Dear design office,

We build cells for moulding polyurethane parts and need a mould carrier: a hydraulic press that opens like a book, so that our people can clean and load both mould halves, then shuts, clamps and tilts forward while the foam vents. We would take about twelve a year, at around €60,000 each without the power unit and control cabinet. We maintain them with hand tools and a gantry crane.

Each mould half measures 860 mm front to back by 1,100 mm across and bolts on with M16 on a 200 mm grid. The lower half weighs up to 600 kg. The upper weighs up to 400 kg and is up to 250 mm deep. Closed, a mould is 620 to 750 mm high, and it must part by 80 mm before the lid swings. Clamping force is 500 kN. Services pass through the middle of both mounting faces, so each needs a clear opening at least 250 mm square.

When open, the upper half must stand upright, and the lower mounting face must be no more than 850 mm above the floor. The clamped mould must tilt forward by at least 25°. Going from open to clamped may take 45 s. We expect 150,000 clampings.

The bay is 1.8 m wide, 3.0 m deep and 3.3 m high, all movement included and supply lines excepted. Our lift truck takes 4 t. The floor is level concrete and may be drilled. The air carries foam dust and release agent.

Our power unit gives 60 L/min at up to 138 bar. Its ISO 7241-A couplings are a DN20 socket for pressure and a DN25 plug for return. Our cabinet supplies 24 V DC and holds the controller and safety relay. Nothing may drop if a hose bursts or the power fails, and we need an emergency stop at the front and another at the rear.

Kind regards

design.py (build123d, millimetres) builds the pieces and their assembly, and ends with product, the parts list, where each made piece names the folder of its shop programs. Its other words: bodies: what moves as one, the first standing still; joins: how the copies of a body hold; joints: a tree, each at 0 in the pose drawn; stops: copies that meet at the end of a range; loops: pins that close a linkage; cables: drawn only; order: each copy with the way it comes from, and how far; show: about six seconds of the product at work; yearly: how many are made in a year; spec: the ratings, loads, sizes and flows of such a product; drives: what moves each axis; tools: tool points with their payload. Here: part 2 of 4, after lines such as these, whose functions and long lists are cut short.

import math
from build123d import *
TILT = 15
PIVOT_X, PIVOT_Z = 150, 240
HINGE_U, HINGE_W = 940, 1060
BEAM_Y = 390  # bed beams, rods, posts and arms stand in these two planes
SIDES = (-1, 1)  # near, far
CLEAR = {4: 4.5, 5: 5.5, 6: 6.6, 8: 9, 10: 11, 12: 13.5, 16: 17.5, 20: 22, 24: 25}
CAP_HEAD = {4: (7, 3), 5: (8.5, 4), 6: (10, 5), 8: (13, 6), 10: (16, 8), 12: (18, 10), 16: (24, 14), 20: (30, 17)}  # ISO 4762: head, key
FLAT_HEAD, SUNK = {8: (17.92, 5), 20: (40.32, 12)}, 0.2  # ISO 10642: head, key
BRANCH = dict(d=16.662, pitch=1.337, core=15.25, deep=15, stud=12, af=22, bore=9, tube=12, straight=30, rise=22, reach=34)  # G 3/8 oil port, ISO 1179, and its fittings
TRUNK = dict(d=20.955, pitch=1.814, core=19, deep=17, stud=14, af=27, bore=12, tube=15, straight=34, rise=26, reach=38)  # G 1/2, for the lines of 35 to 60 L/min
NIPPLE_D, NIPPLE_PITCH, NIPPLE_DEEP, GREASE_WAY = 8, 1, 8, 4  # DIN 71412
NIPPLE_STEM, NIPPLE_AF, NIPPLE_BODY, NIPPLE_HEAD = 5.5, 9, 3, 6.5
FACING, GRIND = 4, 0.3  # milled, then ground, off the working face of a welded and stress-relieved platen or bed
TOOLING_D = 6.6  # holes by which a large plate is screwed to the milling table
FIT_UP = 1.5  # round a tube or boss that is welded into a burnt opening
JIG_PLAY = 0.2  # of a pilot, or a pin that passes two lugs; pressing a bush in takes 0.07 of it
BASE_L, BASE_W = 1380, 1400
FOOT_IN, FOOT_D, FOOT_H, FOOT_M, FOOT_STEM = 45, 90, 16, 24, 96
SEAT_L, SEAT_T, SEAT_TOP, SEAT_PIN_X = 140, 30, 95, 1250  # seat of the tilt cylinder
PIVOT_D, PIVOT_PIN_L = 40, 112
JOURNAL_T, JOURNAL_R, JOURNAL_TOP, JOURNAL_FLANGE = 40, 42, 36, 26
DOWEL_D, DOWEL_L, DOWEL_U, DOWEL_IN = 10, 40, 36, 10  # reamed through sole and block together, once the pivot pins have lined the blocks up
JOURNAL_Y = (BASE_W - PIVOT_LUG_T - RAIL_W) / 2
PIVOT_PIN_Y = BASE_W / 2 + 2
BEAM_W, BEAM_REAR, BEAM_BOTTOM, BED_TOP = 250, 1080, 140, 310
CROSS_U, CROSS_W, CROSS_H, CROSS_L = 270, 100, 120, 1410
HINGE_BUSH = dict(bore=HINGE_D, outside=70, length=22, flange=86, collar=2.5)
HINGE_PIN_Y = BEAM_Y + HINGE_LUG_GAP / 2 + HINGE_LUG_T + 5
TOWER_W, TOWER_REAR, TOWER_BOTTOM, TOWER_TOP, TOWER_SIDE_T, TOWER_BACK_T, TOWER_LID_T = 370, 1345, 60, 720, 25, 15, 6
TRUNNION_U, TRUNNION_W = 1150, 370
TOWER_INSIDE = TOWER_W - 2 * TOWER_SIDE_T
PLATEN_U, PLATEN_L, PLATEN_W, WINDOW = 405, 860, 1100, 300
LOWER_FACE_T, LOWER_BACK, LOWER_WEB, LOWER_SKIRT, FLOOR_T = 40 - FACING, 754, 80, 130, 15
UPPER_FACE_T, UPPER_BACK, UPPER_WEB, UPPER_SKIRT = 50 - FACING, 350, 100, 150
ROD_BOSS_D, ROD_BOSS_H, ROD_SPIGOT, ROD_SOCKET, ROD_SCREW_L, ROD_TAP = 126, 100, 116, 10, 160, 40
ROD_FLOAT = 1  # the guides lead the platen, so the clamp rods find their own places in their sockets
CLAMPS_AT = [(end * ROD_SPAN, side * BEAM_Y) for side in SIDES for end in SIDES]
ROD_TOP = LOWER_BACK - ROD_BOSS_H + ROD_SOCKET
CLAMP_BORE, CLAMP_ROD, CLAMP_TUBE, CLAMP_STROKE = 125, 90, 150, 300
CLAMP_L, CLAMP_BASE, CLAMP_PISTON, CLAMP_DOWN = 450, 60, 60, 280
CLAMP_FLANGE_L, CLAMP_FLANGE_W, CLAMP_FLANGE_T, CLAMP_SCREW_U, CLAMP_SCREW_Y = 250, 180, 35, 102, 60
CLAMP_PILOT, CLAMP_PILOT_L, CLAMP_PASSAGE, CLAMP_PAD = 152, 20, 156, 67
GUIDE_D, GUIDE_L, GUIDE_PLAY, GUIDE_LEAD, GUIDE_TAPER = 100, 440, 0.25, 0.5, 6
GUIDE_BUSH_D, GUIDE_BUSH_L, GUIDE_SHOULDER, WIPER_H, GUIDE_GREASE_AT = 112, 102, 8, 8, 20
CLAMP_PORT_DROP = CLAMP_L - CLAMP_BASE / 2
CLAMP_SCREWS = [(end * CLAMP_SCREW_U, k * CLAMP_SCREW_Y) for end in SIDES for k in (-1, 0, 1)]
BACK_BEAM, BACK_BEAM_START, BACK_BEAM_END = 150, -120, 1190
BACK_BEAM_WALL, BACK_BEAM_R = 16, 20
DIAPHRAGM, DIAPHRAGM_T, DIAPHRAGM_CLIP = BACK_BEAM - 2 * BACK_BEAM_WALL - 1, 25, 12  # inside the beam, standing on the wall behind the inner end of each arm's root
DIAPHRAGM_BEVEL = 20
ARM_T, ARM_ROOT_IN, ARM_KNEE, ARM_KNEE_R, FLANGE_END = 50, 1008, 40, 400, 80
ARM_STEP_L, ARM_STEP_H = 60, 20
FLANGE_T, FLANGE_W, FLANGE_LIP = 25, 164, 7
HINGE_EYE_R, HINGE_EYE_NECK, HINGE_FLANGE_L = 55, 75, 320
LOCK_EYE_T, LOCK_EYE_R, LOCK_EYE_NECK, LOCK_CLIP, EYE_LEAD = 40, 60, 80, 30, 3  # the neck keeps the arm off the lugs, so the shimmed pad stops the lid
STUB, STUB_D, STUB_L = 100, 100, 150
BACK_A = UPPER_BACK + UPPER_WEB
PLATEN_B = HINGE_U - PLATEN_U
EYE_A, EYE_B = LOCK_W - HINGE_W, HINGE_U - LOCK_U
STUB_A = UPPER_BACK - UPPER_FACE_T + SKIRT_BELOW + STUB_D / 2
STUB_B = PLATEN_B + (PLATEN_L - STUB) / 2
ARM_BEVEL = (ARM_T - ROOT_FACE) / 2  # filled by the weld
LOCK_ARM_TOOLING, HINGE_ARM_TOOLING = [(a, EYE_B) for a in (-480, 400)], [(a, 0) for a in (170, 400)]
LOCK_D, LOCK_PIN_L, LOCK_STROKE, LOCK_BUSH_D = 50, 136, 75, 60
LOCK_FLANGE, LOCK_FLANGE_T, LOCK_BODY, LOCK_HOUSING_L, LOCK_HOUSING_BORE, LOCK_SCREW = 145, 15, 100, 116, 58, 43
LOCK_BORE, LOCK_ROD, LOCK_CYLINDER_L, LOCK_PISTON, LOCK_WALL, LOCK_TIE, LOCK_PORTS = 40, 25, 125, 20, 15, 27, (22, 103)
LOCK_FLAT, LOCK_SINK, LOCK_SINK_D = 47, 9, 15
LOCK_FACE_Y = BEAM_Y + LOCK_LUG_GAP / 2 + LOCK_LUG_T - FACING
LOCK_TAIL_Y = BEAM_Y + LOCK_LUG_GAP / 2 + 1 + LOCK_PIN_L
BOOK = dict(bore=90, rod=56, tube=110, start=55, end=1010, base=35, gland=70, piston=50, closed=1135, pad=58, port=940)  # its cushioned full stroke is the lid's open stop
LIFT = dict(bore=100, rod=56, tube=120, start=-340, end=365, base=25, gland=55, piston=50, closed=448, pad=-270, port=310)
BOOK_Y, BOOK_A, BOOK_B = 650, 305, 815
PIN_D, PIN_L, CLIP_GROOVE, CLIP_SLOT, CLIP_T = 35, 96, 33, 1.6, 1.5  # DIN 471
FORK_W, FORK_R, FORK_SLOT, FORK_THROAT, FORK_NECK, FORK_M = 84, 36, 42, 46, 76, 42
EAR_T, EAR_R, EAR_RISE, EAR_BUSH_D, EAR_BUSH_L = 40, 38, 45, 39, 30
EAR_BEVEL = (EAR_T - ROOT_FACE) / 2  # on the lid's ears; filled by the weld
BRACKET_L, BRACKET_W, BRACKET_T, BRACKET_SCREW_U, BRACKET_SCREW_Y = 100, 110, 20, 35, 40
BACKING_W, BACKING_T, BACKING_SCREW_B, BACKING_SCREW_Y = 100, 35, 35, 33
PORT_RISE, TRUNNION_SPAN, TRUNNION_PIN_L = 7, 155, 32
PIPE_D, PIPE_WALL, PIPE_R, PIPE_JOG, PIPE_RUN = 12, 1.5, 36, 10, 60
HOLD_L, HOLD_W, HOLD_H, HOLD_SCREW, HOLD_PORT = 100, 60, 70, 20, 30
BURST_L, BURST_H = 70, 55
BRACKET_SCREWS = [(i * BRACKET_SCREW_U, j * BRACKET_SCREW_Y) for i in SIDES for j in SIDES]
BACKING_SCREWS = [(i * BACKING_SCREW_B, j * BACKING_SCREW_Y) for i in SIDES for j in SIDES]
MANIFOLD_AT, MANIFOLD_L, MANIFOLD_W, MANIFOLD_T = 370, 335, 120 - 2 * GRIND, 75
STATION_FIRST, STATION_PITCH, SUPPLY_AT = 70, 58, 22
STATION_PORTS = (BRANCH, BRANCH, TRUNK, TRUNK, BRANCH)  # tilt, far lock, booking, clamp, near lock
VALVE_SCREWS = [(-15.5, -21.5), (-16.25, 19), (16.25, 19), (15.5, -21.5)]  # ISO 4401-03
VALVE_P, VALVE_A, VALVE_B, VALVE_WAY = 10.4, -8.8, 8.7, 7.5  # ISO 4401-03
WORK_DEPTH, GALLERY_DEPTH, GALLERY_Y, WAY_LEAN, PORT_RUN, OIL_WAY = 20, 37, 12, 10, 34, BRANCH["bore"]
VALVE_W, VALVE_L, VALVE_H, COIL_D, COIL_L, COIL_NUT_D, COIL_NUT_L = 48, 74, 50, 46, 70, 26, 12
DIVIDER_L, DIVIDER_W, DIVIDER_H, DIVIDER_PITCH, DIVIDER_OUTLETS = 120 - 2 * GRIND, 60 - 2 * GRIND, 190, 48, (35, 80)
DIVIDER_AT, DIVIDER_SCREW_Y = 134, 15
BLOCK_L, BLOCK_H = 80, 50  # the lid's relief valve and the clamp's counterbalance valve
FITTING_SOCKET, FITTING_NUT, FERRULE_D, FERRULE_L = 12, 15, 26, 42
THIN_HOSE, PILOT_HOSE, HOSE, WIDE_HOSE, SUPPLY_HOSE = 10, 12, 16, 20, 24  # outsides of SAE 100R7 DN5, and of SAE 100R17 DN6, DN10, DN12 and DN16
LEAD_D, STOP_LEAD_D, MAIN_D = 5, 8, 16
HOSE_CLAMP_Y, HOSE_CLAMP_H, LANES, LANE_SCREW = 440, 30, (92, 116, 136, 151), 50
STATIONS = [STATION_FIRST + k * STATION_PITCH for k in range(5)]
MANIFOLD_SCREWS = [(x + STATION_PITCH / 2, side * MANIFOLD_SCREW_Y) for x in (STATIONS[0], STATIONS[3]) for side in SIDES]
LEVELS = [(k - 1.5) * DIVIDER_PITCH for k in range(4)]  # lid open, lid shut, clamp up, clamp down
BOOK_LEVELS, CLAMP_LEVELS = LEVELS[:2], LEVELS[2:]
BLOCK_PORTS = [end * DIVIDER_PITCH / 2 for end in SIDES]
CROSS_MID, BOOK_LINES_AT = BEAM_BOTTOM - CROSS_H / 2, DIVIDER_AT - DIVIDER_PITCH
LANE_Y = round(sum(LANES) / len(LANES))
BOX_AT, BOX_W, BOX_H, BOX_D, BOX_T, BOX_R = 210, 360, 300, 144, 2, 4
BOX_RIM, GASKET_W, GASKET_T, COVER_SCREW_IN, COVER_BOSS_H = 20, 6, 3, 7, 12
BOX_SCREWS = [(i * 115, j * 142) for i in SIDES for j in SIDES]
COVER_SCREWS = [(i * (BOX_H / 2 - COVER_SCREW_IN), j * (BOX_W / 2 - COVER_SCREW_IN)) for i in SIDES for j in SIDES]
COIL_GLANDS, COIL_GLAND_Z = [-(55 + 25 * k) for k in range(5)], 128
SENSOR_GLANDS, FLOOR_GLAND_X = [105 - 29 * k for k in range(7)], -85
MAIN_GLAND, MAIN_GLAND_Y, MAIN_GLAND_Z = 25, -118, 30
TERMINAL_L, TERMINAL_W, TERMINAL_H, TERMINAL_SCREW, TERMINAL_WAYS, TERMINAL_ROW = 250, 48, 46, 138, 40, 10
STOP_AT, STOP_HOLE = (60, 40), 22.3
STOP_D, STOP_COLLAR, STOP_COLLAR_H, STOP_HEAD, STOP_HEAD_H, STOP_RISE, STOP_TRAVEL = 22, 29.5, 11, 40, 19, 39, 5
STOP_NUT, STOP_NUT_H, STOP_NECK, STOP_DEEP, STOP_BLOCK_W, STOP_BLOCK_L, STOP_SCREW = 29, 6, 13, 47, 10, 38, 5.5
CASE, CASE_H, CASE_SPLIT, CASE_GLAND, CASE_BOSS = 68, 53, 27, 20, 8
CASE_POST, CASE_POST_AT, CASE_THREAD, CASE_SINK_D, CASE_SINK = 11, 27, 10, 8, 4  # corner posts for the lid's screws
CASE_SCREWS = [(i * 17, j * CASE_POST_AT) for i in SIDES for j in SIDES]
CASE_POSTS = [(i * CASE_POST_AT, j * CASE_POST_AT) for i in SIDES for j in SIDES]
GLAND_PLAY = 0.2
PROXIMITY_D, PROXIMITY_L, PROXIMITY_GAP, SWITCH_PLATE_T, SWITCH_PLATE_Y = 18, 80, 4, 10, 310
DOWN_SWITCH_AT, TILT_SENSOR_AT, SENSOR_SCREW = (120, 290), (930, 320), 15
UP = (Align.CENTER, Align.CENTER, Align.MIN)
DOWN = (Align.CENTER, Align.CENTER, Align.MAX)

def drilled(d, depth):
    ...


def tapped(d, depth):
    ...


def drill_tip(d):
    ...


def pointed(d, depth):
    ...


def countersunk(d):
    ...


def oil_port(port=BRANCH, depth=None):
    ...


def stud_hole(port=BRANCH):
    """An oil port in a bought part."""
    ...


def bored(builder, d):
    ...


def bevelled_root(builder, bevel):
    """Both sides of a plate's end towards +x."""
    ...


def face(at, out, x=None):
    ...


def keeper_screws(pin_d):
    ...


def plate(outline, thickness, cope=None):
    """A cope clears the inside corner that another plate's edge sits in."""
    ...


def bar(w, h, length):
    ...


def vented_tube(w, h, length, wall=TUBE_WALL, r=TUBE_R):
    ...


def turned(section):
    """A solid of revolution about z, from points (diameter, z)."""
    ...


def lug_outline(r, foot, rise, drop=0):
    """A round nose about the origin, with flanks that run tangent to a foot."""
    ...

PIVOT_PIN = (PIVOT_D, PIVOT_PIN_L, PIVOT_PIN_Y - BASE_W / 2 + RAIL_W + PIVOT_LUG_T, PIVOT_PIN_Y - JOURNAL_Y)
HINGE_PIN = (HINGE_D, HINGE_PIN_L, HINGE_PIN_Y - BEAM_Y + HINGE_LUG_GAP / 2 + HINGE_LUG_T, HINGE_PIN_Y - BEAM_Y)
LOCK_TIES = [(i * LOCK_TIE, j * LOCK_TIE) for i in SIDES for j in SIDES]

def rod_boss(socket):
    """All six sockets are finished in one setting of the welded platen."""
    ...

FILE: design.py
def make_clamp_boss():
    return rod_boss(CLAMP_ROD + ROD_FLOAT)


def make_guide_boss():
    return rod_boss(GUIDE_D)


# ---------------------------------------------------------------- lid


def make_back_beam():
    return vented_tube(BACK_BEAM, BACK_BEAM, BACK_BEAM_END - BACK_BEAM_START, BACK_BEAM_WALL, BACK_BEAM_R)


def make_diaphragm():
    """Its top faces the beam's open end, and is bevelled all round for the weld."""
    with BuildPart() as diaphragm:
        Box(DIAPHRAGM, DIAPHRAGM, DIAPHRAGM_T, align=UP)
        chamfer(diaphragm.edges().group_by(Axis.Z)[-1], DIAPHRAGM_BEVEL)
        with BuildSketch() as outline:
            Rectangle(DIAPHRAGM, DIAPHRAGM)
            chamfer(outline.vertices(), DIAPHRAGM_CLIP)
        extrude(amount=DIAPHRAGM_T, mode=Mode.INTERSECT)
    return diaphragm.part


def lock_arm_blank():
    """Arm and eye are one plate; the flange lies in the notch of its back."""
    tip, neck, high, low, back = EYE_A - LOCK_EYE_R, EYE_A + LOCK_EYE_NECK, EYE_B + LOCK_EYE_R, EYE_B - LOCK_EYE_R, BACK_BEAM_END + FLANGE_T
    notch = FLANGE_END - FIT_UP
    with BuildPart() as blank:
        with BuildSketch() as outline:
            Polygon((BACK_A, ARM_ROOT_IN), (BACK_A, BACK_BEAM_END), (notch, BACK_BEAM_END), (notch, back), (ARM_KNEE, back), (neck + ARM_STEP_L, high + ARM_STEP_H), (neck, high),
                    (tip + LOCK_CLIP, high), (tip, high - LOCK_CLIP), (tip, low + LOCK_CLIP), (tip + LOCK_CLIP, low), (neck, low), align=None)
            fillet([v for v in outline.vertices() if abs(v.X - ARM_KNEE) < 1e-4], ARM_KNEE_R)
        extrude(amount=ARM_T)
    return blank.part


EYE_FACING = (ARM_T - LOCK_EYE_T) / 2


def make_lock_arm():
    """The root is bevelled for the weld. The eye is faced on both sides, and its tip is bevelled to find the gap between the lugs."""
    with BuildPart() as arm:
        add(lock_arm_blank())
        bevelled_root(arm, ARM_BEVEL)
        for z, end in ((EYE_FACING, -1), (ARM_T - EYE_FACING, 1)):
            with Locations((EYE_A + LOCK_EYE_NECK, EYE_B, z + end * EYE_FACING / 2)):
                Box(3 * LOCK_EYE_R, 3 * LOCK_EYE_R, EYE_FACING, align=(Align.MAX, Align.CENTER, Align.CENTER), mode=Mode.SUBTRACT)
            with Locations((EYE_A - LOCK_EYE_R, EYE_B, z)):
                Box(EYE_LEAD * math.sqrt(2), 2 * LOCK_EYE_R, EYE_LEAD * math.sqrt(2), rotation=(0, 45, 0), mode=Mode.SUBTRACT)
        with Locations((EYE_A, EYE_B)):
            bored(arm, LOCK_BUSH_D)
        with Locations(*LOCK_ARM_TOOLING):
            Hole(TOOLING_D / 2)
    return arm.part


def make_lock_flange():
    tip, back = FLANGE_END - BACK_A, BACK_BEAM + FLANGE_LIP
    return plate([(tip, -ARM_T / 2), (0, -FLANGE_W / 2), (back, -FLANGE_W / 2), (back, FLANGE_W / 2), (0, FLANGE_W / 2), (tip, ARM_T / 2)], FLANGE_T)


def hinge_arm_blank():
    """Arm and eye are one plate."""
    r = HINGE_EYE_R
    with BuildPart() as blank:
        with BuildSketch():
            with BuildLine():
                Polyline((0, -r), (HINGE_EYE_NECK, -r), (BACK_A, BACK_BEAM_START), (BACK_A, r), (0, r))
                ThreePointArc((0, r), (-r, 0), (0, -r))
            make_face()
        extrude(amount=ARM_T, dir=(0, 0, 1))
    return blank.part


def make_hinge_arm():
    """The root is bevelled for the weld."""
    with BuildPart() as arm:
        add(hinge_arm_blank())
        bevelled_root(arm, ARM_BEVEL)
        bored(arm, HINGE_BUSH["outside"])
        with Locations(*HINGE_ARM_TOOLING):
            Hole(TOOLING_D / 2)
    return arm.part


def make_hinge_flange():
    return plate([(-HINGE_FLANGE_L, -ARM_T / 2), (0, -FLANGE_W / 2), (0, FLANGE_W / 2), (-HINGE_FLANGE_L, ARM_T / 2)], FLANGE_T)


def make_beam_cap():
    with BuildPart() as cap:
        Box(BACK_BEAM + FLANGE_LIP, FLANGE_W, FLANGE_T, align=(Align.MIN, Align.CENTER, Align.MIN))
    return cap.part


def make_stub():
    """Along z; x is the way to the lid's back."""
    with BuildPart() as stub:
        add(bar(STUB_D, STUB, STUB_L))
        with Locations(*[face((STUB_D / 2, b, BOOK_Y - (PLATEN_W + STUB_L) / 2 + y), (1, 0, 0)) for b, y in BACKING_SCREWS]):
            tapped(12, 24)
    return stub.part


# ---------------------------------------------------------------- cylinder brackets and pipes


def make_bracket_base():
    with BuildPart() as base:
        with BuildSketch():
            RectangleRounded(BRACKET_L, BRACKET_W, 6)
        extrude(amount=BRACKET_T)
        with Locations(*BRACKET_SCREWS):
            Hole(CLEAR[12] / 2)
    return base.part


def make_bracket_ear():
    with BuildPart() as ear:
        extrude(lug_outline(EAR_R, BRACKET_L - 12, EAR_RISE), amount=EAR_T, dir=(0, 0, 1))
        bored(ear, EAR_BUSH_D)
    return ear.part


def make_rod_backing():
    """About the middle of the stub; x runs along b."""
    with BuildPart() as backing:
        with BuildSketch():
            with Locations((STUB / 2, 0)):
                Rectangle(STUB_B + STUB / 2 - BOOK_B + EAR_R + 12, BACKING_W, align=(Align.MAX, Align.CENTER))
        extrude(amount=BACKING_T)
        with Locations(*BACKING_SCREWS):
            Hole(CLEAR[12] / 2)
    return backing.part


def rod_ear_blank():
    back, top = STUB_A + STUB_D / 2 - BOOK_A, STUB_B - STUB / 2 - BOOK_B - 1
    with BuildPart() as blank:
        with BuildSketch():
            Circle(EAR_R)
            Polygon((0, -EAR_R), (back, -EAR_R), (back, top), (EAR_R, top), (0, EAR_R), align=None)
        extrude(amount=EAR_T)
    return blank.part


def make_rod_ear():
    """The stub leaves no room for a fillet beside it, so its foot is bevelled and welded through."""
    with BuildPart() as ear:
        add(rod_ear_blank())
        bevelled_root(ear, EAR_BEVEL)
        bored(ear, EAR_BUSH_D)
    return ear.part


def pipe_runs(size):
    """The three straights, corner to corner, of the pipe from the holding valve to the rod end's port."""
    start = size["pad"] + HOLD_L / 2 + BRANCH["straight"] - FITTING_SOCKET
    end = size["port"] - BRANCH["reach"] + FITTING_SOCKET
    slant = (HOLD_H / 2 - BRANCH["rise"]) / math.sin(math.radians(PIPE_JOG))
    return PIPE_RUN, slant, end - start - PIPE_RUN - slant * math.cos(math.radians(PIPE_JOG))


def pipe(size):
    first, slant, last = pipe_runs(size)
    x, z = first + slant * math.cos(math.radians(PIPE_JOG)), BRANCH["rise"] - HOLD_H / 2
    with BuildPart() as part:
        with BuildLine() as path:
            FilletPolyline((0, 0, 0), (first, 0, 0), (x, 0, z), (x + last, 0, z), radius=PIPE_R)
        with BuildSketch(Plane.YZ):
            Circle(PIPE_D / 2)
            Circle(PIPE_D / 2 - PIPE_WALL, mode=Mode.SUBTRACT)
        sweep(path=path.wire())
    return part.part


def make_booking_pipe():
    return pipe(BOOK)


def make_tilt_pipe():
    return pipe(LIFT)


# ---------------------------------------------------------------- oil blocks

LEAN = math.radians(WAY_LEAN)
MANIFOLD_TOP = MANIFOLD_T - GRIND
SUPPLY_PORTS = [(SUPPLY_AT, side, GALLERY_DEPTH, TRUNK) for side in SIDES]  # pump, tank
WORK_PORTS = [(x, side, WORK_DEPTH, port) for x, port in zip(STATIONS, STATION_PORTS) for side in SIDES]
SIDE_WAYS = [(SUPPLY_PORTS, TRUNK["bore"], MANIFOLD_W / 2 - GALLERY_Y), (WORK_PORTS, OIL_WAY, MANIFOLD_W / 2 - VALVE_B + 1)]


def make_manifold():
    """Five ISO 4401-03 stations along x. The pump and tank ways lean, each to its own gallery."""
    with BuildPart() as block:
        Box(MANIFOLD_L, MANIFOLD_W, MANIFOLD_TOP, align=(Align.MIN, Align.CENTER, Align.MIN))
        for side in SIDES:
            with Locations(*[face((x, side * GALLERY_Y, MANIFOLD_TOP - GALLERY_DEPTH), (out, 0, 0)) for x, out in ((0, -1), (MANIFOLD_L, 1))]):
                oil_port(BRANCH, MANIFOLD_L / 2 + 5)
            with Locations(*[face((x - side * VALVE_P, 0, MANIFOLD_TOP), (0, -side * math.sin(LEAN), math.cos(LEAN))) for x in STATIONS]):
                add(turned([(0, 1), (VALVE_WAY, 1), (VALVE_WAY, -GALLERY_DEPTH), (0, -GALLERY_DEPTH - drill_tip(VALVE_WAY))]), mode=Mode.SUBTRACT)
        with Locations(*[(x, y, MANIFOLD_TOP) for x in STATIONS for y in (VALVE_A, VALVE_B)]):
            pointed(VALVE_WAY, WORK_DEPTH)
        for ports, bore, run in SIDE_WAYS:
            for x, side, depth, port in ports:
                with Locations(face((x, side * MANIFOLD_W / 2, MANIFOLD_TOP - depth), (0, side, 0))):
                    oil_port(port, PORT_RUN)
                    pointed(bore, run)
        with Locations(*[(x, 0, MANIFOLD_TOP) for x in STATIONS]), Locations(*VALVE_SCREWS):
            tapped(5, 10)
        with Locations((0, 0, MANIFOLD_TOP)), Locations(*MANIFOLD_SCREWS):
            countersunk(8)
    return block.part


# Clamp circuits have four outlets, booking circuits two.
DIVIDER_WAYS = [(x, z) for z in LEVELS for x in DIVIDER_OUTLETS[: 2 if z in CLAMP_LEVELS else 1]]


def make_distributor():
    """Bears on x = 0; each level is one circuit, fed from the rear through a flanged valve. One gallery links the four clamp cylinders' cap ends, and has the pressure switch at its front."""
    with BuildPart() as block:
        Box(DIVIDER_L, DIVIDER_W, DIVIDER_H, align=(Align.MIN, Align.CENTER, Align.CENTER))
        with Locations(*[face((DIVIDER_L, 0, z), (1, 0, 0)) for z in LEVELS]):
            pointed(TRUNK["bore"], DIVIDER_L - DIVIDER_OUTLETS[0] + 5)
        with Locations(*[face((x, side * DIVIDER_W / 2, z), (0, side, 0)) for x, z in DIVIDER_WAYS for side in SIDES]):
            oil_port()
            drilled(OIL_WAY, DIVIDER_W / 2)
        with Locations(face((0, 0, CLAMP_LEVELS[0]), (-1, 0, 0))):
            oil_port()
            drilled(OIL_WAY, DIVIDER_OUTLETS[0])
        with Locations(*[face((DIVIDER_L, side * HOLD_SCREW, end * DIVIDER_PITCH), (1, 0, 0)) for end in SIDES for side in SIDES]):
            tapped(8, 14)
        with Locations(*[face((0, side * DIVIDER_SCREW_Y, BOOK_LINES_AT - DIVIDER_AT), (-1, 0, 0)) for side in SIDES]):
            tapped(10, 23)
    return block.part


# ---------------------------------------------------------------- bought parts


def hexagon(af, z, height):
    with BuildPart() as part:
        with BuildSketch(Plane.XY.offset(z)):
            RegularPolygon(af / 2, 6, major_radius=False)
        extrude(amount=height)
        edge = 0.08 * af / math.sqrt(3)
        add(turned([(0, z), (af, z), (1.16 * af, z + edge), (1.16 * af, z + height - edge), (af, z + height), (0, z + height)]), mode=Mode.INTERSECT)
    return part.part


def shank(d, length):
    return [(d, 0), (d, 0.6 - length), (d - 1.2, -length), (0, -length)]


def make_cap_screw(d, length):
    head, key = CAP_HEAD[d]
    with BuildPart() as screw:
        add(turned([(0, d), (0.88 * head, d), (head, 0.9 * d), (head, 0), *shank(d, length)]))
        with BuildSketch(Plane.XY.offset(d)):
            RegularPolygon(key / 2, 6, major_radius=False)
        extrude(amount=-0.55 * d, mode=Mode.SUBTRACT)
    return screw.part


def make_flat_screw(d, length):
    head, key = FLAT_HEAD[d]
    with BuildPart() as screw:
        add(turned([(0, 0), (head, 0), (d, (d - head) / 2), (d, 0.1 * d - length), (0.8 * d, -length), (0, -length)]))
        with BuildSketch():
            RegularPolygon(key / 2, 6, major_radius=False)
        extrude(amount=-0.44 * d, mode=Mode.SUBTRACT)
    return screw.part


def make_button_screw(d, length):
    head, high, key = {5: (9.5, 2.75, 3), 6: (10.5, 3.3, 4)}[d]  # ISO 7380
    with BuildPart() as screw:
        with BuildSketch(Plane.XZ):
            with BuildLine():
                Polyline((head / 2, 0.15 * high), (head / 2, 0), *[(x / 2, z) for x, z in shank(d, length)], (0, high), (0.2 * head, high))
                ThreePointArc((0.2 * head, high), (0.38 * head, 0.7 * high), (head / 2, 0.15 * high))
            make_face()
        revolve(axis=Axis.Z)
        with BuildSketch(Plane.XY.offset(high)):
            RegularPolygon(key / 2, 6, major_radius=False)
        extrude(amount=-0.6 * high, mode=Mode.SUBTRACT)
    return screw.part


def make_thin_nut(d):
    with BuildPart() as nut:
        add(hexagon(1.5 * d, 0, d / 2))  # ISO 4035
        Hole(d / 2)
    return nut.part


def make_dowel():
    return turned([(0, 0), (DOWEL_D - 2, 0), (DOWEL_D, 1), (DOWEL_D, DOWEL_L - 1), (DOWEL_D - 2, DOWEL_L), (0, DOWEL_L)])  # ISO 2338


def make_shim_ring(bore, outside, thickness):
    return turned([(bore + JIG_PLAY, 0), (outside, 0), (outside, thickness), (bore + JIG_PLAY, thickness)])


def make_levelling_foot():
    with BuildPart() as foot:
        add(turned([(0, 0), (FOOT_D - 4, 0), (FOOT_D, 2), (FOOT_D, FOOT_H - 6), (FOOT_D - 12, FOOT_H), (FOOT_M, FOOT_H), (FOOT_M, FOOT_STEM - 1), (FOOT_M - 2, FOOT_STEM), (0, FOOT_STEM)]))
    return foot.part


def make_circlip():
    inner, lug, band, gap = CLIP_GROOVE / 2, 5.6, 3.9, 5  # DIN 471
    with BuildPart() as ring:
        with BuildSketch():
            with Locations((0, 0.2 * band)):
                Circle(inner + 0.8 * band)
            with Locations((0, -0.6 * inner)):
                Rectangle(3 * gap, inner + lug, align=(Align.CENTER, Align.MAX))
            Circle(inner + lug, mode=Mode.INTERSECT)
            Circle(inner, mode=Mode.SUBTRACT)
            Rectangle(gap, inner + 2 * lug, align=(Align.CENTER, Align.MAX), mode=Mode.SUBTRACT)
            with Locations(*[(side * gap, -inner - 2.4) for side in SIDES]):
                Circle(1.25, mode=Mode.SUBTRACT)
        extrude(amount=CLIP_T)
    return ring.part


def make_ear_bush():
    return turned([(PIN_D, 0.4), (PIN_D + 0.8, 0), (EAR_BUSH_D - 0.7, 0), (EAR_BUSH_D, 1), (EAR_BUSH_D, EAR_BUSH_L - 1), (EAR_BUSH_D - 0.7, EAR_BUSH_L), (PIN_D + 0.8, EAR_BUSH_L), (PIN_D, EAR_BUSH_L - 0.4)])


def make_wiper():
    return turned([(GUIDE_D + 5, 0), (GUIDE_BUSH_D, 0), (GUIDE_BUSH_D, WIPER_H), (GUIDE_D + 5, WIPER_H), (GUIDE_D + 2, WIPER_H + 3), (GUIDE_D - 0.6, WIPER_H + 3), (GUIDE_D - 0.6, WIPER_H + 1)])  # the lip presses on the rod


def make_grease_nipple():
    with BuildPart() as nipple:
        Cylinder(NIPPLE_D / 2, NIPPLE_STEM, align=DOWN)
        chamfer(nipple.edges().group_by(Axis.Z)[0], 0.6)
        with BuildSketch():
            RegularPolygon(NIPPLE_AF / 2, 6, major_radius=False, rotation=30)
        extrude(amount=NIPPLE_BODY)
        with BuildSketch(Plane(origin=(0, 0, NIPPLE_BODY), x_dir=(1, 0, 0), z_dir=(0, -1, 0))):
            Polygon((0, 0), (3, 0), (2.45, 1.4), (2.45, 2.8), (NIPPLE_HEAD / 2, 3.8), (NIPPLE_HEAD / 2, 4.9), (1.6, 7.5), (0, 7.5), align=None)
        revolve(axis=Axis.Z)
        with Locations((0, 0, NIPPLE_BODY + 7.5)):
            Cylinder(1, 1, mode=Mode.SUBTRACT)
            with Locations((0, 0, -0.9)):
                Sphere(0.9)  # the ball that closes it
        with Locations((0, 0, NIPPLE_BODY)):
            drilled(2.5, NIPPLE_STEM + NIPPLE_BODY)
    return nipple.part


def fork(x, way, neck):
    """A cylinder's fork about a pin at x; its neck runs that way."""
    with BuildPart() as part:
        with BuildSketch(Plane.XZ):
            with Locations((x, 0)):
                Circle(FORK_R)
                with Locations((way * neck / 2, 0)):
                    Rectangle(neck, 2 * FORK_R)
                Circle(PIN_D / 2, mode=Mode.SUBTRACT)
        extrude(amount=FORK_W / 2, both=True)
        with Locations((x, 0, 0)):
            Box(2 * FORK_THROAT, FORK_SLOT, 3 * FORK_R, mode=Mode.SUBTRACT)
    return part.part


def port_height(size):
    return size["tube"] / 2 + PORT_RISE


def barrel(size):
    """A welded barrel with a screwed gland, a pad for its holding valve and a port at the rod's end."""
    start, end, outside, top = size["start"], size["end"], size["tube"], port_height(size)
    floor, gland = start + size["base"], end - size["gland"]
    with BuildPart() as part:
        add(turned([(0, start), (outside - 6, start), (outside, start + 3), (outside, end - 32), (outside - 3, end - 31), (outside, end - 30), (outside, end - 2), (outside - 4, end), (0, end)]), rotation=(0, 90, 0))
        with Locations((size["pad"] + 10, 0, top)):
            Box(56, HOLD_W, 20, align=DOWN)
        with Locations((size["port"], 0, 0)):
            Cylinder(16, top, align=UP)
        add(turned([(0, floor), (size["bore"], floor), (size["bore"], gland), (size["rod"] + 0.1, gland), (size["rod"] + 0.1, end), (0, end)]), rotation=(0, 90, 0), mode=Mode.SUBTRACT)
        with Locations((size["port"], 0, top)):
            stud_hole()
            drilled(OIL_WAY, top - size["rod"] / 2)
        way = Vector(size["pad"] - floor, 0, top - size["bore"] / 2 + OIL_WAY)
        with Locations(face((size["pad"], 0, top), way)):
            Hole(OIL_WAY / 2, way.length)
        with Locations(*[(size["pad"], side * HOLD_SCREW, top) for side in SIDES]):
            drilled(8, 14)
    return part.part


def piston_rod(size):
    """Drawn closed."""
    floor, shoulder, tip, piston = size["start"] + size["base"], size["closed"] - FORK_NECK, size["closed"] - FORK_THROAT - 2, size["bore"] - 0.1
    with BuildPart() as rod:
        add(turned([(0, floor), (piston, floor), (piston, floor + size["piston"]), (size["rod"], floor + size["piston"]), (size["rod"], shoulder), (FORK_M, shoulder), (FORK_M, tip), (0, tip)]), rotation=(0, 90, 0))
    return rod.part


def make_rod_fork():
    with BuildPart() as part:
        add(fork(0, -1, FORK_NECK))
        with Locations(face((-FORK_NECK, 0, 0), (-1, 0, 0))):
            drilled(FORK_M, FORK_NECK - FORK_THROAT)
    return part.part


def make_booking_barrel():
    with BuildPart() as part:
        add(barrel(BOOK))
        add(fork(0, 1, BOOK["start"]))
    return part.part


def make_tilt_barrel():
    with BuildPart() as part:
        with BuildSketch(Plane.YZ):
            RectangleRounded(TRUNNION_SPAN, LIFT["tube"] + 16, 30)
            Circle(LIFT["tube"] / 2 - 1, mode=Mode.SUBTRACT)
        extrude(amount=35, both=True)
        with Locations(*[face((0, side * TRUNNION_SPAN / 2, 0), (0, side, 0)) for side in SIDES]):
            Cylinder((PIVOT_D - JIG_PLAY) / 2, TRUNNION_PIN_L, align=UP)
        add(barrel(LIFT))
    return part.part

def make_clamp_barrel():
    """The head flange bears on z = 0, with a rod-side port in each long side, clear of the screws. The cap has the valve's pad towards +x."""
    floor, head = CLAMP_BASE - CLAMP_L, CLAMP_BASE - CLAMP_L + CLAMP_PISTON + CLAMP_STROKE
    pilot, nose = CLAMP_PILOT - JIG_PLAY, CLAMP_FLANGE_T + 10
    with BuildPart() as part:
        with BuildSketch():
            RectangleRounded(CLAMP_FLANGE_L, CLAMP_FLANGE_W, 15)
        extrude(amount=CLAMP_FLANGE_T)
        add(turned([(0, -CLAMP_L), (CLAMP_TUBE - 6, -CLAMP_L), (CLAMP_TUBE, 3 - CLAMP_L), (CLAMP_TUBE, -CLAMP_PILOT_L - 2), (pilot, -CLAMP_PILOT_L), (pilot, 0),
                    (CLAMP_BORE, 0), (CLAMP_BORE, nose - 4), (CLAMP_BORE - 8, nose), (0, nose)]))
        add(turned([(0, floor), (CLAMP_BORE, floor), (CLAMP_BORE, head), (CLAMP_ROD + 0.1, head), (CLAMP_ROD + 0.1, nose), (0, nose)]), mode=Mode.SUBTRACT)
        with Locations(*CLAMP_SCREWS):
            Hole(CLEAR[16] / 2)
        with Locations(face((CLAMP_PAD, 0, -CLAMP_PORT_DROP), (1, 0, 0), (0, 1, 0))):
            Box(CLAMP_TUBE, HOLD_W + 2, CLAMP_TUBE, align=UP, mode=Mode.SUBTRACT)
            drilled(OIL_WAY, CLAMP_PAD)
        with Locations(*[face((CLAMP_PAD, 0, end * HOLD_SCREW - CLAMP_PORT_DROP), (1, 0, 0)) for end in SIDES]):
            drilled(8, 14)
        with Locations((0, 0, floor)):
            drilled(OIL_WAY + 1, floor + CLAMP_PORT_DROP + OIL_WAY)
        with Locations(*[face((0, side * CLAMP_FLANGE_W / 2, CLAMP_FLANGE_T / 2), (0, side, 0)) for side in SIDES]):
            stud_hole()
            drilled(OIL_WAY, (CLAMP_FLANGE_W - CLAMP_BORE) / 2 + OIL_WAY + 4)
        with Locations(*[(0, side * ((CLAMP_BORE - OIL_WAY) / 2 - 3), CLAMP_FLANGE_T / 2) for side in SIDES]):
            drilled(OIL_WAY - 1, CLAMP_FLANGE_T / 2 - head)
    return part.part


def make_clamp_rod():
    """From the rod's end at z = 0 down to the piston."""
    bottom = BED_TOP - CLAMP_L + CLAMP_BASE + CLAMP_DOWN - GRIND - ROD_TOP
    with BuildPart() as rod:
        piston = CLAMP_BORE - 0.1
        add(turned([(0, 0), (CLAMP_ROD - 2, 0), (CLAMP_ROD, -1), (CLAMP_ROD, bottom + CLAMP_PISTON), (piston, bottom + CLAMP_PISTON), (piston, bottom), (0, bottom)]))
        drilled(20, ROD_TAP)
    return rod.part


LOCK_JUNCTION_SCREWS = [(12, side * 12) for side in SIDES]


def make_lock_barrel():
    """Bears on z = 0 with a spigot in the housing; the ports face +x."""
    with BuildPart() as part:
        add(turned([(LOCK_ROD + 0.1, -4), (LOCK_HOUSING_BORE - 0.1, -4), (LOCK_HOUSING_BORE - 0.1, 0), (LOCK_BODY, 0), (LOCK_BODY, LOCK_CYLINDER_L - 2), (LOCK_BODY - 4, LOCK_CYLINDER_L), (0, LOCK_CYLINDER_L),
                    (0, LOCK_CYLINDER_L - LOCK_WALL), (LOCK_BORE, LOCK_CYLINDER_L - LOCK_WALL), (LOCK_BORE, LOCK_WALL), (LOCK_ROD + 0.1, LOCK_WALL)]))
        with Locations((0, 0, LOCK_CYLINDER_L)):
            with Locations(*LOCK_TIES):
                CounterBoreHole(CLEAR[8] / 2, LOCK_SINK_D / 2, LOCK_SINK)
            with Locations(*LOCK_JUNCTION_SCREWS):
                drilled(5, 10)
        with Locations(*[face((LOCK_BODY / 2, 0, z), (1, 0, 0)) for z in LOCK_PORTS]):
            drilled(28, LOCK_BODY / 2 - LOCK_FLAT)
            drilled(BRANCH["d"], LOCK_BODY / 2 - LOCK_FLAT + BRANCH["stud"] + 1)
            drilled(OIL_WAY, (LOCK_BODY - LOCK_ROD) / 2)
    return part.part


def make_lock_rod():
    """Its shoulder lies on z = 0, with an M16 stud below."""
    top = LOCK_FACE_Y + LOCK_HOUSING_L + LOCK_CYLINDER_L - LOCK_WALL - LOCK_TAIL_Y
    piston = LOCK_BORE - 0.1
    return turned([(0, top), (piston, top), (piston, top - LOCK_PISTON), (LOCK_ROD, top - LOCK_PISTON), (LOCK_ROD, 0), *shank(16, 20)])


def cartridge_block(length, height, apart, sides=SIDES):
    """A valve body for two M8 screws, with a cartridge in each of those sides."""
    with BuildPart() as block:
        Box(length, HOLD_W, height, align=UP)
        chamfer(block.edges(), 1)
        for side in sides:
            with Locations(face((side * apart, side * HOLD_W / 2, height / 2), (0, side, 0))):
                add(hexagon(27, 0, 12))
                Cylinder(9, 24, align=UP)
        with GridLocations(0, 2 * HOLD_SCREW, 1, 2):
            Hole(CLEAR[8] / 2)
    return block.part


def circuit_valve(sides):
    """Bears on z = 0. Both lines of a circuit pass through it."""
    with BuildPart() as valve:
        add(cartridge_block(BLOCK_L, BLOCK_H, DIVIDER_PITCH / 2, sides))
        with Locations(*[(x, 0, BLOCK_H) for x in BLOCK_PORTS]):
            stud_hole(TRUNK)
            Hole(TRUNK["bore"] / 2)
    return valve.part


def make_relief_valve():
    return circuit_valve(SIDES)


def make_clamp_valve():
    """Its one cartridge holds the cap ends' line, and the other line pilots it."""
    return circuit_valve(SIDES[:1])


def make_burst_valve():
    """Bears on z = 0. Oil passes freely both ways, until an outflow too fast for a whole hose shuts its disc."""
    with BuildPart() as valve:
        add(cartridge_block(BURST_L, BURST_H, 0, ()))
        with Locations((0, 0, BURST_H)):
            stud_hole()
        Hole(OIL_WAY / 2)
    return valve.part


def make_holding_valve():
    """Bears on z = 0. Two hose ports on top, the cap end's way below, the rod end's port towards +x."""
    with BuildPart() as valve:
        add(cartridge_block(HOLD_L, HOLD_H, HOLD_PORT))
        with Locations(*[(end * HOLD_PORT, 0, HOLD_H) for end in SIDES], face((HOLD_L / 2, 0, HOLD_H / 2), (1, 0, 0))):
            stud_hole()
            drilled(OIL_WAY, HOLD_H / 2)
        with Locations(face((0, 0, 0), (0, 0, -1))):
            drilled(OIL_WAY, HOLD_H / 2)
        with Locations((-HOLD_PORT / 2, 0, HOLD_H / 2)):
            Cylinder(OIL_WAY / 2 + 1, HOLD_PORT, rotation=(0, 90, 0), mode=Mode.SUBTRACT)
    return valve.part


def make_valve():
    with BuildPart() as valve:
        Box(VALVE_W, VALVE_L, VALVE_H, align=UP)
        chamfer(valve.edges().filter_by(Axis.Y), 2)
        with BuildSketch(Plane.XZ):
            with Locations((0, VALVE_H / 2)):
                RectangleRounded(COIL_D, COIL_D, 8)
        extrude(amount=VALVE_L / 2 + COIL_L, both=True)
        for side in SIDES:
            with Locations(face((0, side * (VALVE_L / 2 + COIL_L), VALVE_H / 2), (0, side, 0))):
                add(turned([(0, 0), (COIL_NUT_D, 0), (COIL_NUT_D, COIL_NUT_L - 2), (COIL_NUT_D - 4, COIL_NUT_L), (8, COIL_NUT_L), (8, COIL_NUT_L - 3), (0, COIL_NUT_L - 3)]))
        with Locations((0, 0, VALVE_H)):
            Box(20, VALVE_L - 10, 22, align=UP)  # wiring box of both coils
            with Locations(*VALVE_SCREWS):
                CounterBoreHole(CLEAR[5] / 2, 4.75, 8)
        with Locations((VALVE_P, 0, 12), (-VALVE_P, 0, 12), (0, VALVE_A, 12), (0, VALVE_B, 12)):
            drilled(VALVE_WAY, 12)
    return valve.part


def stud_fitting(port=BRANCH):
    with BuildPart() as stud:
        add(hexagon(port["af"], 0, 8))
        add(turned([(0, 0), *shank(port["d"], port["stud"])]))
    return stud.part


def make_straight_fitting(port):
    with BuildPart() as fitting:
        add(stud_fitting(port))
        Cylinder(port["tube"] / 2 + 3, port["straight"], align=UP)
        add(hexagon(port["af"], port["straight"] - FITTING_NUT, FITTING_NUT))
        Hole(port["bore"] / 2)
        with Locations((0, 0, port["straight"])):
            drilled(port["tube"], FITTING_SOCKET)
    return fitting.part


def make_elbow_fitting(port):
    """Its outlet points along +x."""
    rise, reach, body = port["rise"], port["reach"], port["tube"] + 7
    with BuildPart() as fitting:
        add(stud_fitting(port))
        with Locations((0, 0, 8)):
            Box(body, body, rise - 8 + body / 2, align=UP)
        with Locations(face((0, 0, rise), (1, 0, 0), (0, 1, 0))):
            Cylinder(port["tube"] / 2 + 3, reach, align=UP)
            add(hexagon(port["af"], reach - FITTING_NUT, FITTING_NUT))
        with Locations(face((reach, 0, rise), (1, 0, 0))):
            drilled(port["tube"], FITTING_SOCKET)
            drilled(port["bore"] + 0.5, reach + port["bore"] / 2 + 0.5)
        with Locations((0, 0, rise)):
            drilled(port["bore"], rise + port["stud"])
    return fitting.part


def make_hose_end():
    """Its standpipe points down, into the fitting."""
    tube, bore = BRANCH["tube"], BRANCH["bore"]
    return turned([(bore, -FITTING_SOCKET), (tube, -FITTING_SOCKET), (tube, 4), (FERRULE_D - 4, 4), (FERRULE_D, 6), (FERRULE_D, FERRULE_L), (WIDE_HOSE, FERRULE_L), (WIDE_HOSE, 10), (bore, 10)])


def make_port_plug():
    with BuildPart() as plug:
        add(turned([(0, 3), (21, 3), (22, 2.5), (22, 0), *shank(BRANCH["d"], BRANCH["stud"])]))  # DIN 908
        with BuildSketch(Plane.XY.offset(3)):
            RegularPolygon(4, 6, major_radius=False)
        extrude(amount=-7.5, mode=Mode.SUBTRACT)
    return plug.part


PRESSURE_SWITCH_L = 64


def make_pressure_switch():
    with BuildPart() as switch:
        add(stud_fitting())
        add(turned([(0, 8), (27, 8), (27, PRESSURE_SWITCH_L - 14), (12, PRESSURE_SWITCH_L - 10), (12, PRESSURE_SWITCH_L), (0, PRESSURE_SWITCH_L)]))
    return switch.part


def hose_clamp(length, holes, screws):
    """Bears on z = 0; the lines run along y."""
    with BuildPart() as clamp:
        Box(length, 30, HOSE_CLAMP_H, align=UP)
        chamfer(clamp.edges().filter_by(Axis.Z), 2)
        for x, d in holes:
            with Locations(face((x, 0, HOSE_CLAMP_H / 2), (0, 1, 0))):
                Hole(d / 2 + 0.25)
        with Locations(*[(x, 0) for x in screws]):
            Hole(CLEAR[6] / 2)
    return clamp.part


def make_twin_clamp():
    return hose_clamp(DIVIDER_PITCH + HOSE_CLAMP_H, [(x, WIDE_HOSE) for x in BLOCK_PORTS], [0])


def make_lane_clamp():
    return hose_clamp(2 * LANE_SCREW + 16, [(y - LANE_Y, d) for y, d in zip(LANES, (WIDE_HOSE, WIDE_HOSE, THIN_HOSE, THIN_HOSE))], [-LANE_SCREW, LANE_SCREW])


COUPLER_D, COUPLER_L, COUPLER_BORE = 55, 130, 34.4  # ISO 7241-A, DN25
PUMP_PLUG_AF, PUMP_PLUG_L, PUMP_PLUG_NOSE = 34, 100, 29  # ISO 7241-A, DN20
CABLE_PLUG_D = 38


def make_coupler():
    """The tank line's socket. The pump line ends in a plug of another size, so the two can't be crossed."""
    return turned([(16, 0), (30, 0), (30, 40), (24, 42), (24, 48), (COUPLER_D - 10, 50), (COUPLER_D - 10, 85), (COUPLER_D, 87), (COUPLER_D, COUPLER_L - 5), (COUPLER_D - 6, COUPLER_L),
                   (COUPLER_BORE, COUPLER_L), (COUPLER_BORE, COUPLER_L - 34), (16, COUPLER_L - 40)])


def make_pump_plug():
    nose, groove = PUMP_PLUG_NOSE, PUMP_PLUG_L - 20
    with BuildPart() as plug:
        add(turned([(0, 0), (30, 0), (30, 40), (24, 42), (24, 48), (nose, 48), (nose, groove - 4), (nose - 4, groove - 2), (nose - 4, groove + 2), (nose, groove + 4),
                    (nose, PUMP_PLUG_L - 1), (nose - 2, PUMP_PLUG_L), (0, PUMP_PLUG_L)]))
        add(hexagon(PUMP_PLUG_AF, 48, 20))
        Hole(16 / 2)
    return plug.part


def make_cable_plug():
    with BuildPart() as plug:
        add(turned([(0, 0), (MAIN_D + 8, 0), (28, 20), (34, 24), (34, 60), (CABLE_PLUG_D, 62), (CABLE_PLUG_D, 84), (28, 84), (28, 70), (0, 70)]))
        with Locations((14, 0, 70)):
            Box(4, 3, 12, align=UP)  # key
    return plug.part


STOP_PLUG_D = 20


def make_stop_plug():
    with BuildPart() as plug:
        add(turned([(0, 0), (STOP_LEAD_D + 6, 0), (STOP_PLUG_D, 10), (STOP_PLUG_D, 46), (12, 46), (12, 56), (8.4, 56), (8.4, 47), (0, 47)]))
        with Locations((4.2, 0, 47)):
            Box(2, 1.5, 8, align=UP)  # key
    return plug.part


def sensor_box(length, width, height, screws, offset=0):
    """A potted sensor that bears on z = 0."""
    with BuildPart() as sensor:
        with Locations((offset, 0)):
            Box(length, width, height, align=UP)
        fillet(sensor.edges().filter_by(Axis.Z), 4)
        chamfer(sensor.edges().group_by(Axis.Z)[-1], 1.5)
        with Locations((0, 0, height)), Locations(*screws):
            CounterBoreHole(CLEAR[5] / 2, 4.75, height - 17)
    return sensor.part


SENSOR_HOLES = [(0, side * SENSOR_SCREW) for side in SIDES]
DOWN_SWITCH, TILT_SENSOR, LOCK_JUNCTION = (90, 46, 36), (44, 60, 28), (84, 56, 22)
DOWN_SWITCH_RISE = LOWER_BACK - LOWER_WEB - FLOOR_T - CLAMP_DOWN - 12 - DOWN_SWITCH_AT[1] - DOWN_SWITCH[0] / 2
LOCK_JUNCTION_DROP = 32


def make_down_switch():
    return sensor_box(*DOWN_SWITCH, SENSOR_HOLES, DOWN_SWITCH_RISE)


def make_tilt_sensor():
    return sensor_box(*TILT_SENSOR, SENSOR_HOLES)


def make_lock_junction():
    return sensor_box(*LOCK_JUNCTION, LOCK_JUNCTION_SCREWS, LOCK_JUNCTION_DROP)


def make_proximity_switch(d, length):
    return turned([(0, 0), (d - 1, 0), (d, 0.5), (d, length - 8), (8, length - 6), (8, length), (0, length)])


def make_switch_nut():
    with BuildPart() as nut:
        add(hexagon(24, 0, 4))
        Hole(PROXIMITY_D / 2)
    return nut.part


GLANDS = {12: (15, 22, 6.5), CASE_GLAND: (24, 28, STOP_LEAD_D), MAIN_GLAND: (30, 30, MAIN_D)}  # across flats, height, bore
GLAND_STUD, MAIN_NUT_AF, MAIN_NUT_H = 8, 32, 6


def make_gland(d):
    af, high, bore = GLANDS[d]
    with BuildPart() as gland:
        add(hexagon(af, 0, 3.5))
        add(turned([(0, -GLAND_STUD), (d, -GLAND_STUD), (d, 0), (0.8 * af, 0), (0.8 * af, 5.5), (1.12 * af, 5.5), (1.12 * af, high - 6), (1.06 * af, high - 5), (0.8 * af, high), (0, high)]))
        Hole(bore / 2)
    return gland.part


def make_main_gland_nut():
    with BuildPart() as nut:
        add(hexagon(MAIN_NUT_AF, 0, MAIN_NUT_H))
        Hole(MAIN_GLAND / 2)
    return nut.part


def box_outline(inset):
    with BuildSketch() as outline:
        RectangleRounded(BOX_H - 2 * inset, BOX_W - 2 * inset, BOX_R)
    return outline.sketch


def make_junction_box():
    """Seam-welded, and punched by its maker. It bears on z = 0, x up the column; a sunk rim carries the gasket."""
    rim = BOX_D - BOX_T
    with BuildPart() as box:
        extrude(box_outline(0), amount=BOX_D)
        extrude(Pos(0, 0, BOX_T) * box_outline(BOX_T), amount=rim - 2 * BOX_T, mode=Mode.SUBTRACT)
        extrude(Pos(0, 0, rim) * box_outline(BOX_T), amount=BOX_T, mode=Mode.SUBTRACT)
        extrude(Pos(0, 0, rim) * box_outline(BOX_RIM), amount=-BOX_T, mode=Mode.SUBTRACT)
        with Locations((0, 0, BOX_D)), Locations(*COVER_SCREWS):
            Box(2 * COVER_SCREW_IN - 3, 2 * COVER_SCREW_IN - 3, COVER_BOSS_H, align=DOWN)
            drilled(5, COVER_BOSS_H - 3)
        with Locations((0, 0, BOX_T)):
            with Locations(*BOX_SCREWS):
                drilled(CLEAR[8], BOX_T)
            with GridLocations(0, 2 * TERMINAL_SCREW, 1, 2):
                drilled(CLEAR[6], BOX_T)
        with Locations(*[face((BOX_H / 2, y, COIL_GLAND_Z), (1, 0, 0)) for y in COIL_GLANDS], *[(FLOOR_GLAND_X, y, BOX_T) for y in SENSOR_GLANDS]):
            drilled(12 + GLAND_PLAY, BOX_T)
        with Locations(face((-BOX_H / 2, MAIN_GLAND_Y, MAIN_GLAND_Z), (-1, 0, 0))):
            drilled(MAIN_GLAND + GLAND_PLAY, BOX_T)
    return box.part


def make_box_gasket():
    """Drawn free; the cover squeezes it by a third."""
    with BuildPart() as gasket:
        extrude(box_outline(BOX_RIM - GASKET_W - 1), amount=GASKET_T)
        extrude(box_outline(BOX_RIM - 1), amount=GASKET_T, mode=Mode.SUBTRACT)
    return gasket.part


def make_box_cover():
    with BuildPart() as cover:
        extrude(box_outline(0), amount=BOX_T)
        with Locations(*COVER_SCREWS):
            Hole(CLEAR[5] / 2)
        with Locations(STOP_AT):
            Hole(STOP_HOLE / 2)
    return cover.part


def case_half(high):
    with BuildPart() as half:
        with BuildSketch():
            RectangleRounded(CASE, CASE, 5)
        extrude(amount=high)
        offset(amount=-BOX_T, openings=half.faces().sort_by(Axis.Z)[-1])
        with Locations(*CASE_POSTS):
            Cylinder(CASE_POST / 2, high, align=UP)
    return half.part


def make_stop_case():
    """Bears on z = 0; the cable enters from -y."""
    with BuildPart() as case:
        add(case_half(CASE_SPLIT))
        with Locations((0, -CASE / 2, 0)):
            Box(CASE_GLAND + 6, CASE_BOSS, CASE_SPLIT, align=(Align.CENTER, Align.MIN, Align.MIN))
        with Locations(face((0, -CASE / 2, CASE_SPLIT / 2), (0, -1, 0))):
            drilled(CASE_GLAND, CASE_BOSS)
        with Locations(*CASE_SCREWS):
            Hole(CLEAR[4] / 2)
        with Locations((0, 0, CASE_SPLIT)), Locations(*CASE_POSTS):
            drilled(4, CASE_THREAD)
    return case.part


def make_stop_case_lid():
    """Its face lies on z = 0."""
    with BuildPart() as lid:
        add(case_half(CASE_H - CASE_SPLIT), rotation=(180, 0, 0))
        fillet(lid.edges().group_by(Axis.Z)[-1], 2)
        Hole(STOP_HOLE / 2)
        with Locations(*CASE_POSTS):
            CounterBoreHole(CLEAR[4] / 2, CASE_SINK_D / 2, CASE_SINK)
    return lid.part


def make_terminal_rail():
    """Terminal blocks on a 35 mm top-hat rail along y."""
    pitch = TERMINAL_L / TERMINAL_WAYS
    with BuildPart() as rail:
        Box(35, 2 * TERMINAL_SCREW + 20, 7.5, align=UP)
        with Locations((0, 0, 1.5)):
            Box(25, 2 * TERMINAL_SCREW + 20, 7.5, align=UP, mode=Mode.SUBTRACT)
        with Locations((0, 0, 7.5)):
            Box(TERMINAL_W, TERMINAL_L, TERMINAL_H - 7.5, align=UP)
        chamfer(rail.edges().group_by(Axis.Z)[-1].filter_by(Axis.Y), 8)
        with Locations((0, 0, TERMINAL_H)), GridLocations(2 * TERMINAL_ROW, pitch, 2, TERMINAL_WAYS):
            Box(4, 4, 10, mode=Mode.SUBTRACT)
        with GridLocations(0, 2 * TERMINAL_SCREW, 1, 2):
            Hole(CLEAR[6] / 2)
    return rail.part


def make_stop_body():
    with BuildPart() as body:
        Cylinder(STOP_COLLAR / 2, STOP_COLLAR_H, align=UP)
        fillet(body.edges().group_by(Axis.Z)[-1], 1.2)
        Cylinder(STOP_D / 2, STOP_NECK, align=DOWN)
        with Locations((0, 0, STOP_COLLAR_H)):
            drilled(0.82 * STOP_D + 0.3, STOP_TRAVEL + 1)  # the head's stem slides here
    return body.part


def make_stop_head():
    with BuildPart() as head:
        with Locations((0, 0, STOP_RISE)):
            Cylinder(STOP_HEAD / 2, STOP_HEAD_H, align=DOWN)
        fillet(head.edges().group_by(Axis.Z)[-1], 0.5 * STOP_HEAD_H)
        fillet(head.edges().group_by(Axis.Z)[0], 1.5)
        with Locations((0, 0, STOP_COLLAR_H - 0.8)):
            Cylinder(0.41 * STOP_D, STOP_RISE - STOP_COLLAR_H - 2, align=UP)
        with BuildSketch(Plane.XY.offset(STOP_RISE)):  # arrows that show the way to turn
            for a in (0, 120, 240):
                SlotArc(CenterArc((0, 0), 0.19 * STOP_HEAD, a, 60), 0.035 * STOP_HEAD)
            with PolarLocations(0.19 * STOP_HEAD, 3):
                RegularPolygon(0.07 * STOP_HEAD, 3, rotation=30)
        extrude(amount=-0.7, mode=Mode.SUBTRACT)
    return head.part


def make_stop_nut():
    with BuildPart() as nut:
        with Locations((0, 0, -BOX_T)):
            Cylinder(STOP_NUT / 2, STOP_NUT_H, align=DOWN)
            with PolarLocations(STOP_NUT / 2, 12):
                drilled(0.1 * STOP_NUT, STOP_NUT_H)
            drilled(STOP_D, STOP_NUT_H)
    return nut.part


def make_stop_contacts():
    with BuildPart() as contacts:
        with Locations((0, 0, -STOP_NECK)):
            Box(STOP_COLLAR, STOP_COLLAR, 6, align=DOWN)  # coupling on the body's end
        fillet(contacts.edges().filter_by(Axis.Z), 2)
        with Locations((0, 0, -STOP_DEEP)):
            with GridLocations(STOP_BLOCK_W, 0, 2, 1):
                Box(STOP_BLOCK_W - 0.3, STOP_BLOCK_L, STOP_DEEP - STOP_NECK - 6, align=UP)
            with GridLocations(STOP_BLOCK_W, STOP_BLOCK_L, 2, 2), Locations((0, 0, 8)):
                Box(4.5, 12, 4.5, mode=Mode.SUBTRACT)  # the wire goes in at the block's end
            with GridLocations(STOP_BLOCK_W, STOP_BLOCK_L - 10, 2, 2):
                Cylinder(STOP_SCREW / 2 + 0.5, 6, mode=Mode.SUBTRACT)
                with Locations((0, 0, 2.2)):
                    Cylinder(STOP_SCREW / 2, 2.4)  # terminal screw, sunk
                with Locations((0, 0, 1)):
                    Box(STOP_SCREW, 1, 1.6, mode=Mode.SUBTRACT)
    return contacts.part


# ---------------------------------------------------------------- places

FRAME = Pos(PIVOT_X, 0, PIVOT_Z) * Rot(0, -TILT, 0)
LID = FRAME * Pos(HINGE_U, 0, HINGE_W)
LOWER = FRAME * Pos(PLATEN_U, 0, LOWER_BACK)
UPPER = LID * face((UPPER_BACK, 0, PLATEN_B), (-1, 0, 0), (0, 0, 1))
ACROSS = Rot(90, 0, 0)  # lays a length of stock along y
ALONG = face((0, 0, 0), (1, 0, 0), (0, 1, 0))  # lays it along x
FLIP = Rot(180, 0, 0)


def upright(u, y, w, t):
    """For a plate drawn in side view, with its middle at y."""
    return Pos(u, y + t / 2, w) * ACROSS


def crosswise(u, y, w, t, side=1):
    """For a plate drawn in end view, with its middle at u and its x pointing to that side."""
    return face((u - side * t / 2, side * y, w), (side, 0, 0), (0, side, 0))


def outward(u, y, w, side, x=(1, 0, 0)):
    return face((u, side * y, w), (0, side, 0), x)


def inward(u, y, w, side):
    """z points to the middle plane and y up."""
    return face((u, side * y, w), (0, -side, 0), (side, 0, 0))


def rearward(u, y, w):
    """z points rearward, x up and y to the near side."""
    return face((u, y, w), (1, 0, 0), (0, 0, 1))


def between(start, end, ports):
    """A cylinder's place, with x from start to end and z to the rear (1) or the front (-1), and its length."""
    line = end.position - start.position
    way = line.normalized()
    normal = Vector(way.Z, 0, -way.X)
    return Plane(origin=start.position, x_dir=way, z_dir=normal * math.copysign(1, normal.X * ports)).location, line.length


def patterned(places, spots, z=0):
    return [place * Pos(x, y, z) for place in places for x, y in spots]


def straight_end(place, port=BRANCH):
    """The mouth of a fitting at that place; z points out of it."""
    return place * Pos(0, 0, port["straight"])


def elbow_end(place, port=BRANCH):
    return place * face((port["reach"], 0, port["rise"]), (1, 0, 0))


corners = [(BASE_L / 2 + end * (BASE_L / 2 - FOOT_IN), side * (BASE_W / 2 - FOOT_IN)) for side in SIDES for end in SIDES]
pad_turns = (0, 90, -90, 180)
seat_bracket = Pos(SEAT_PIN_X, 0, SEAT_TOP)
brackets = [FRAME * Pos(CROSS_U, side * BOOK_Y, BEAM_BOTTOM) for side in SIDES] + [seat_bracket]
backings = [LID * rearward(STUB_A + STUB_D / 2, side * BOOK_Y, STUB_B) for side in SIDES]
rod_pins = [LID * Pos(BOOK_A, side * BOOK_Y, BOOK_B) for side in SIDES]
cylinder_pins = [place * Pos(0, 0, BRACKET_T + EAR_RISE) for place in brackets] + rod_pins

booking, booking_length = zip(*[between(start, end, 1) for start, end in zip(cylinder_pins, rod_pins)])
lifting, lifting_length = between(FRAME * Pos(TRUNNION_U, 0, TRUNNION_W), cylinder_pins[2], -1)
rams = [(place, BOOK) for place in booking] + [(lifting, LIFT)]
holding = [place * Pos(size["pad"], 0, port_height(size)) for place, size in rams]
pipe_fittings = [place * face((HOLD_L / 2, 0, HOLD_H / 2), (1, 0, 0), (0, 1, 0)) for place in holding]
pipe_elbows = [place * Pos(size["port"], 0, port_height(size)) * Rot(0, 0, 180) for place, size in rams]
pipes = [place * Pos(HOLD_L / 2 + BRANCH["straight"] - FITTING_SOCKET, 0, HOLD_H / 2) for place in holding]
booking_ports = [place * Pos(end * HOLD_PORT, 0, HOLD_H) for place in holding[:2] for end in SIDES]
hose_ends = [straight_end(place) for place in booking_ports]

TILT_ELBOW_SPLAY = 25  # the tilt cylinder's elbows point down, each to its own side of the barrel
tilt_ports = [holding[2] * Pos(end * HOLD_PORT, 0, HOLD_H) * Rot(0, 0, TILT_ELBOW_SPLAY * end) for end in SIDES]

CLAMP_ELBOW_RISE = 35  # the burst valves' elbows point inward and up
clamps = [FRAME * Pos(PLATEN_U + u, y, BED_TOP - GRIND) for u, y in CLAMPS_AT]
clamp_sides = [math.copysign(1, y) for _, y in CLAMPS_AT]
burst_valves = [place * face((CLAMP_PAD, 0, -CLAMP_PORT_DROP), (1, 0, 0), (0, -side, 0)) for place, side in zip(clamps, clamp_sides)]
clamp_elbows = [place * Pos(0, 0, BURST_H) * Rot(0, 0, -side * CLAMP_ELBOW_RISE) for place, side in zip(burst_valves, clamp_sides)]
rod_ports, spare_ports = ([place * outward(0, CLAMP_FLANGE_W / 2, CLAMP_FLANGE_T / 2, end * side) for place, side in zip(clamps, clamp_sides)] for end in SIDES)
guides = [FRAME * Pos(PLATEN_U, side * BEAM_Y, BED_TOP - GRIND) * Rot(0, 0, 180 * (side > 0)) for side in SIDES]

journals = [FRAME * inward(0, JOURNAL_Y + JOURNAL_T / 2, 0, side) for side in SIDES]
pivot_pins = [inward(PIVOT_X, PIVOT_PIN_Y, PIVOT_Z, side) for side in SIDES]
hinge_pins = [FRAME * inward(HINGE_U, HINGE_PIN_Y, HINGE_W, side) for side in SIDES]
keepers = [place * Pos(0, keeper_screws(pin[0])[0][1], pin[2]) for places, pin in ((pivot_pins, PIVOT_PIN), (hinge_pins, HINGE_PIN)) for place in places]
tower_sides = [FRAME * outward(TRUNNION_U, TOWER_INSIDE / 2, TRUNNION_W, side, (-side, 0, 0)) for side in SIDES]
trunnions = [FRAME * outward(TRUNNION_U, TOWER_W / 2 - FACING, TRUNNION_W, side) for side in SIDES]
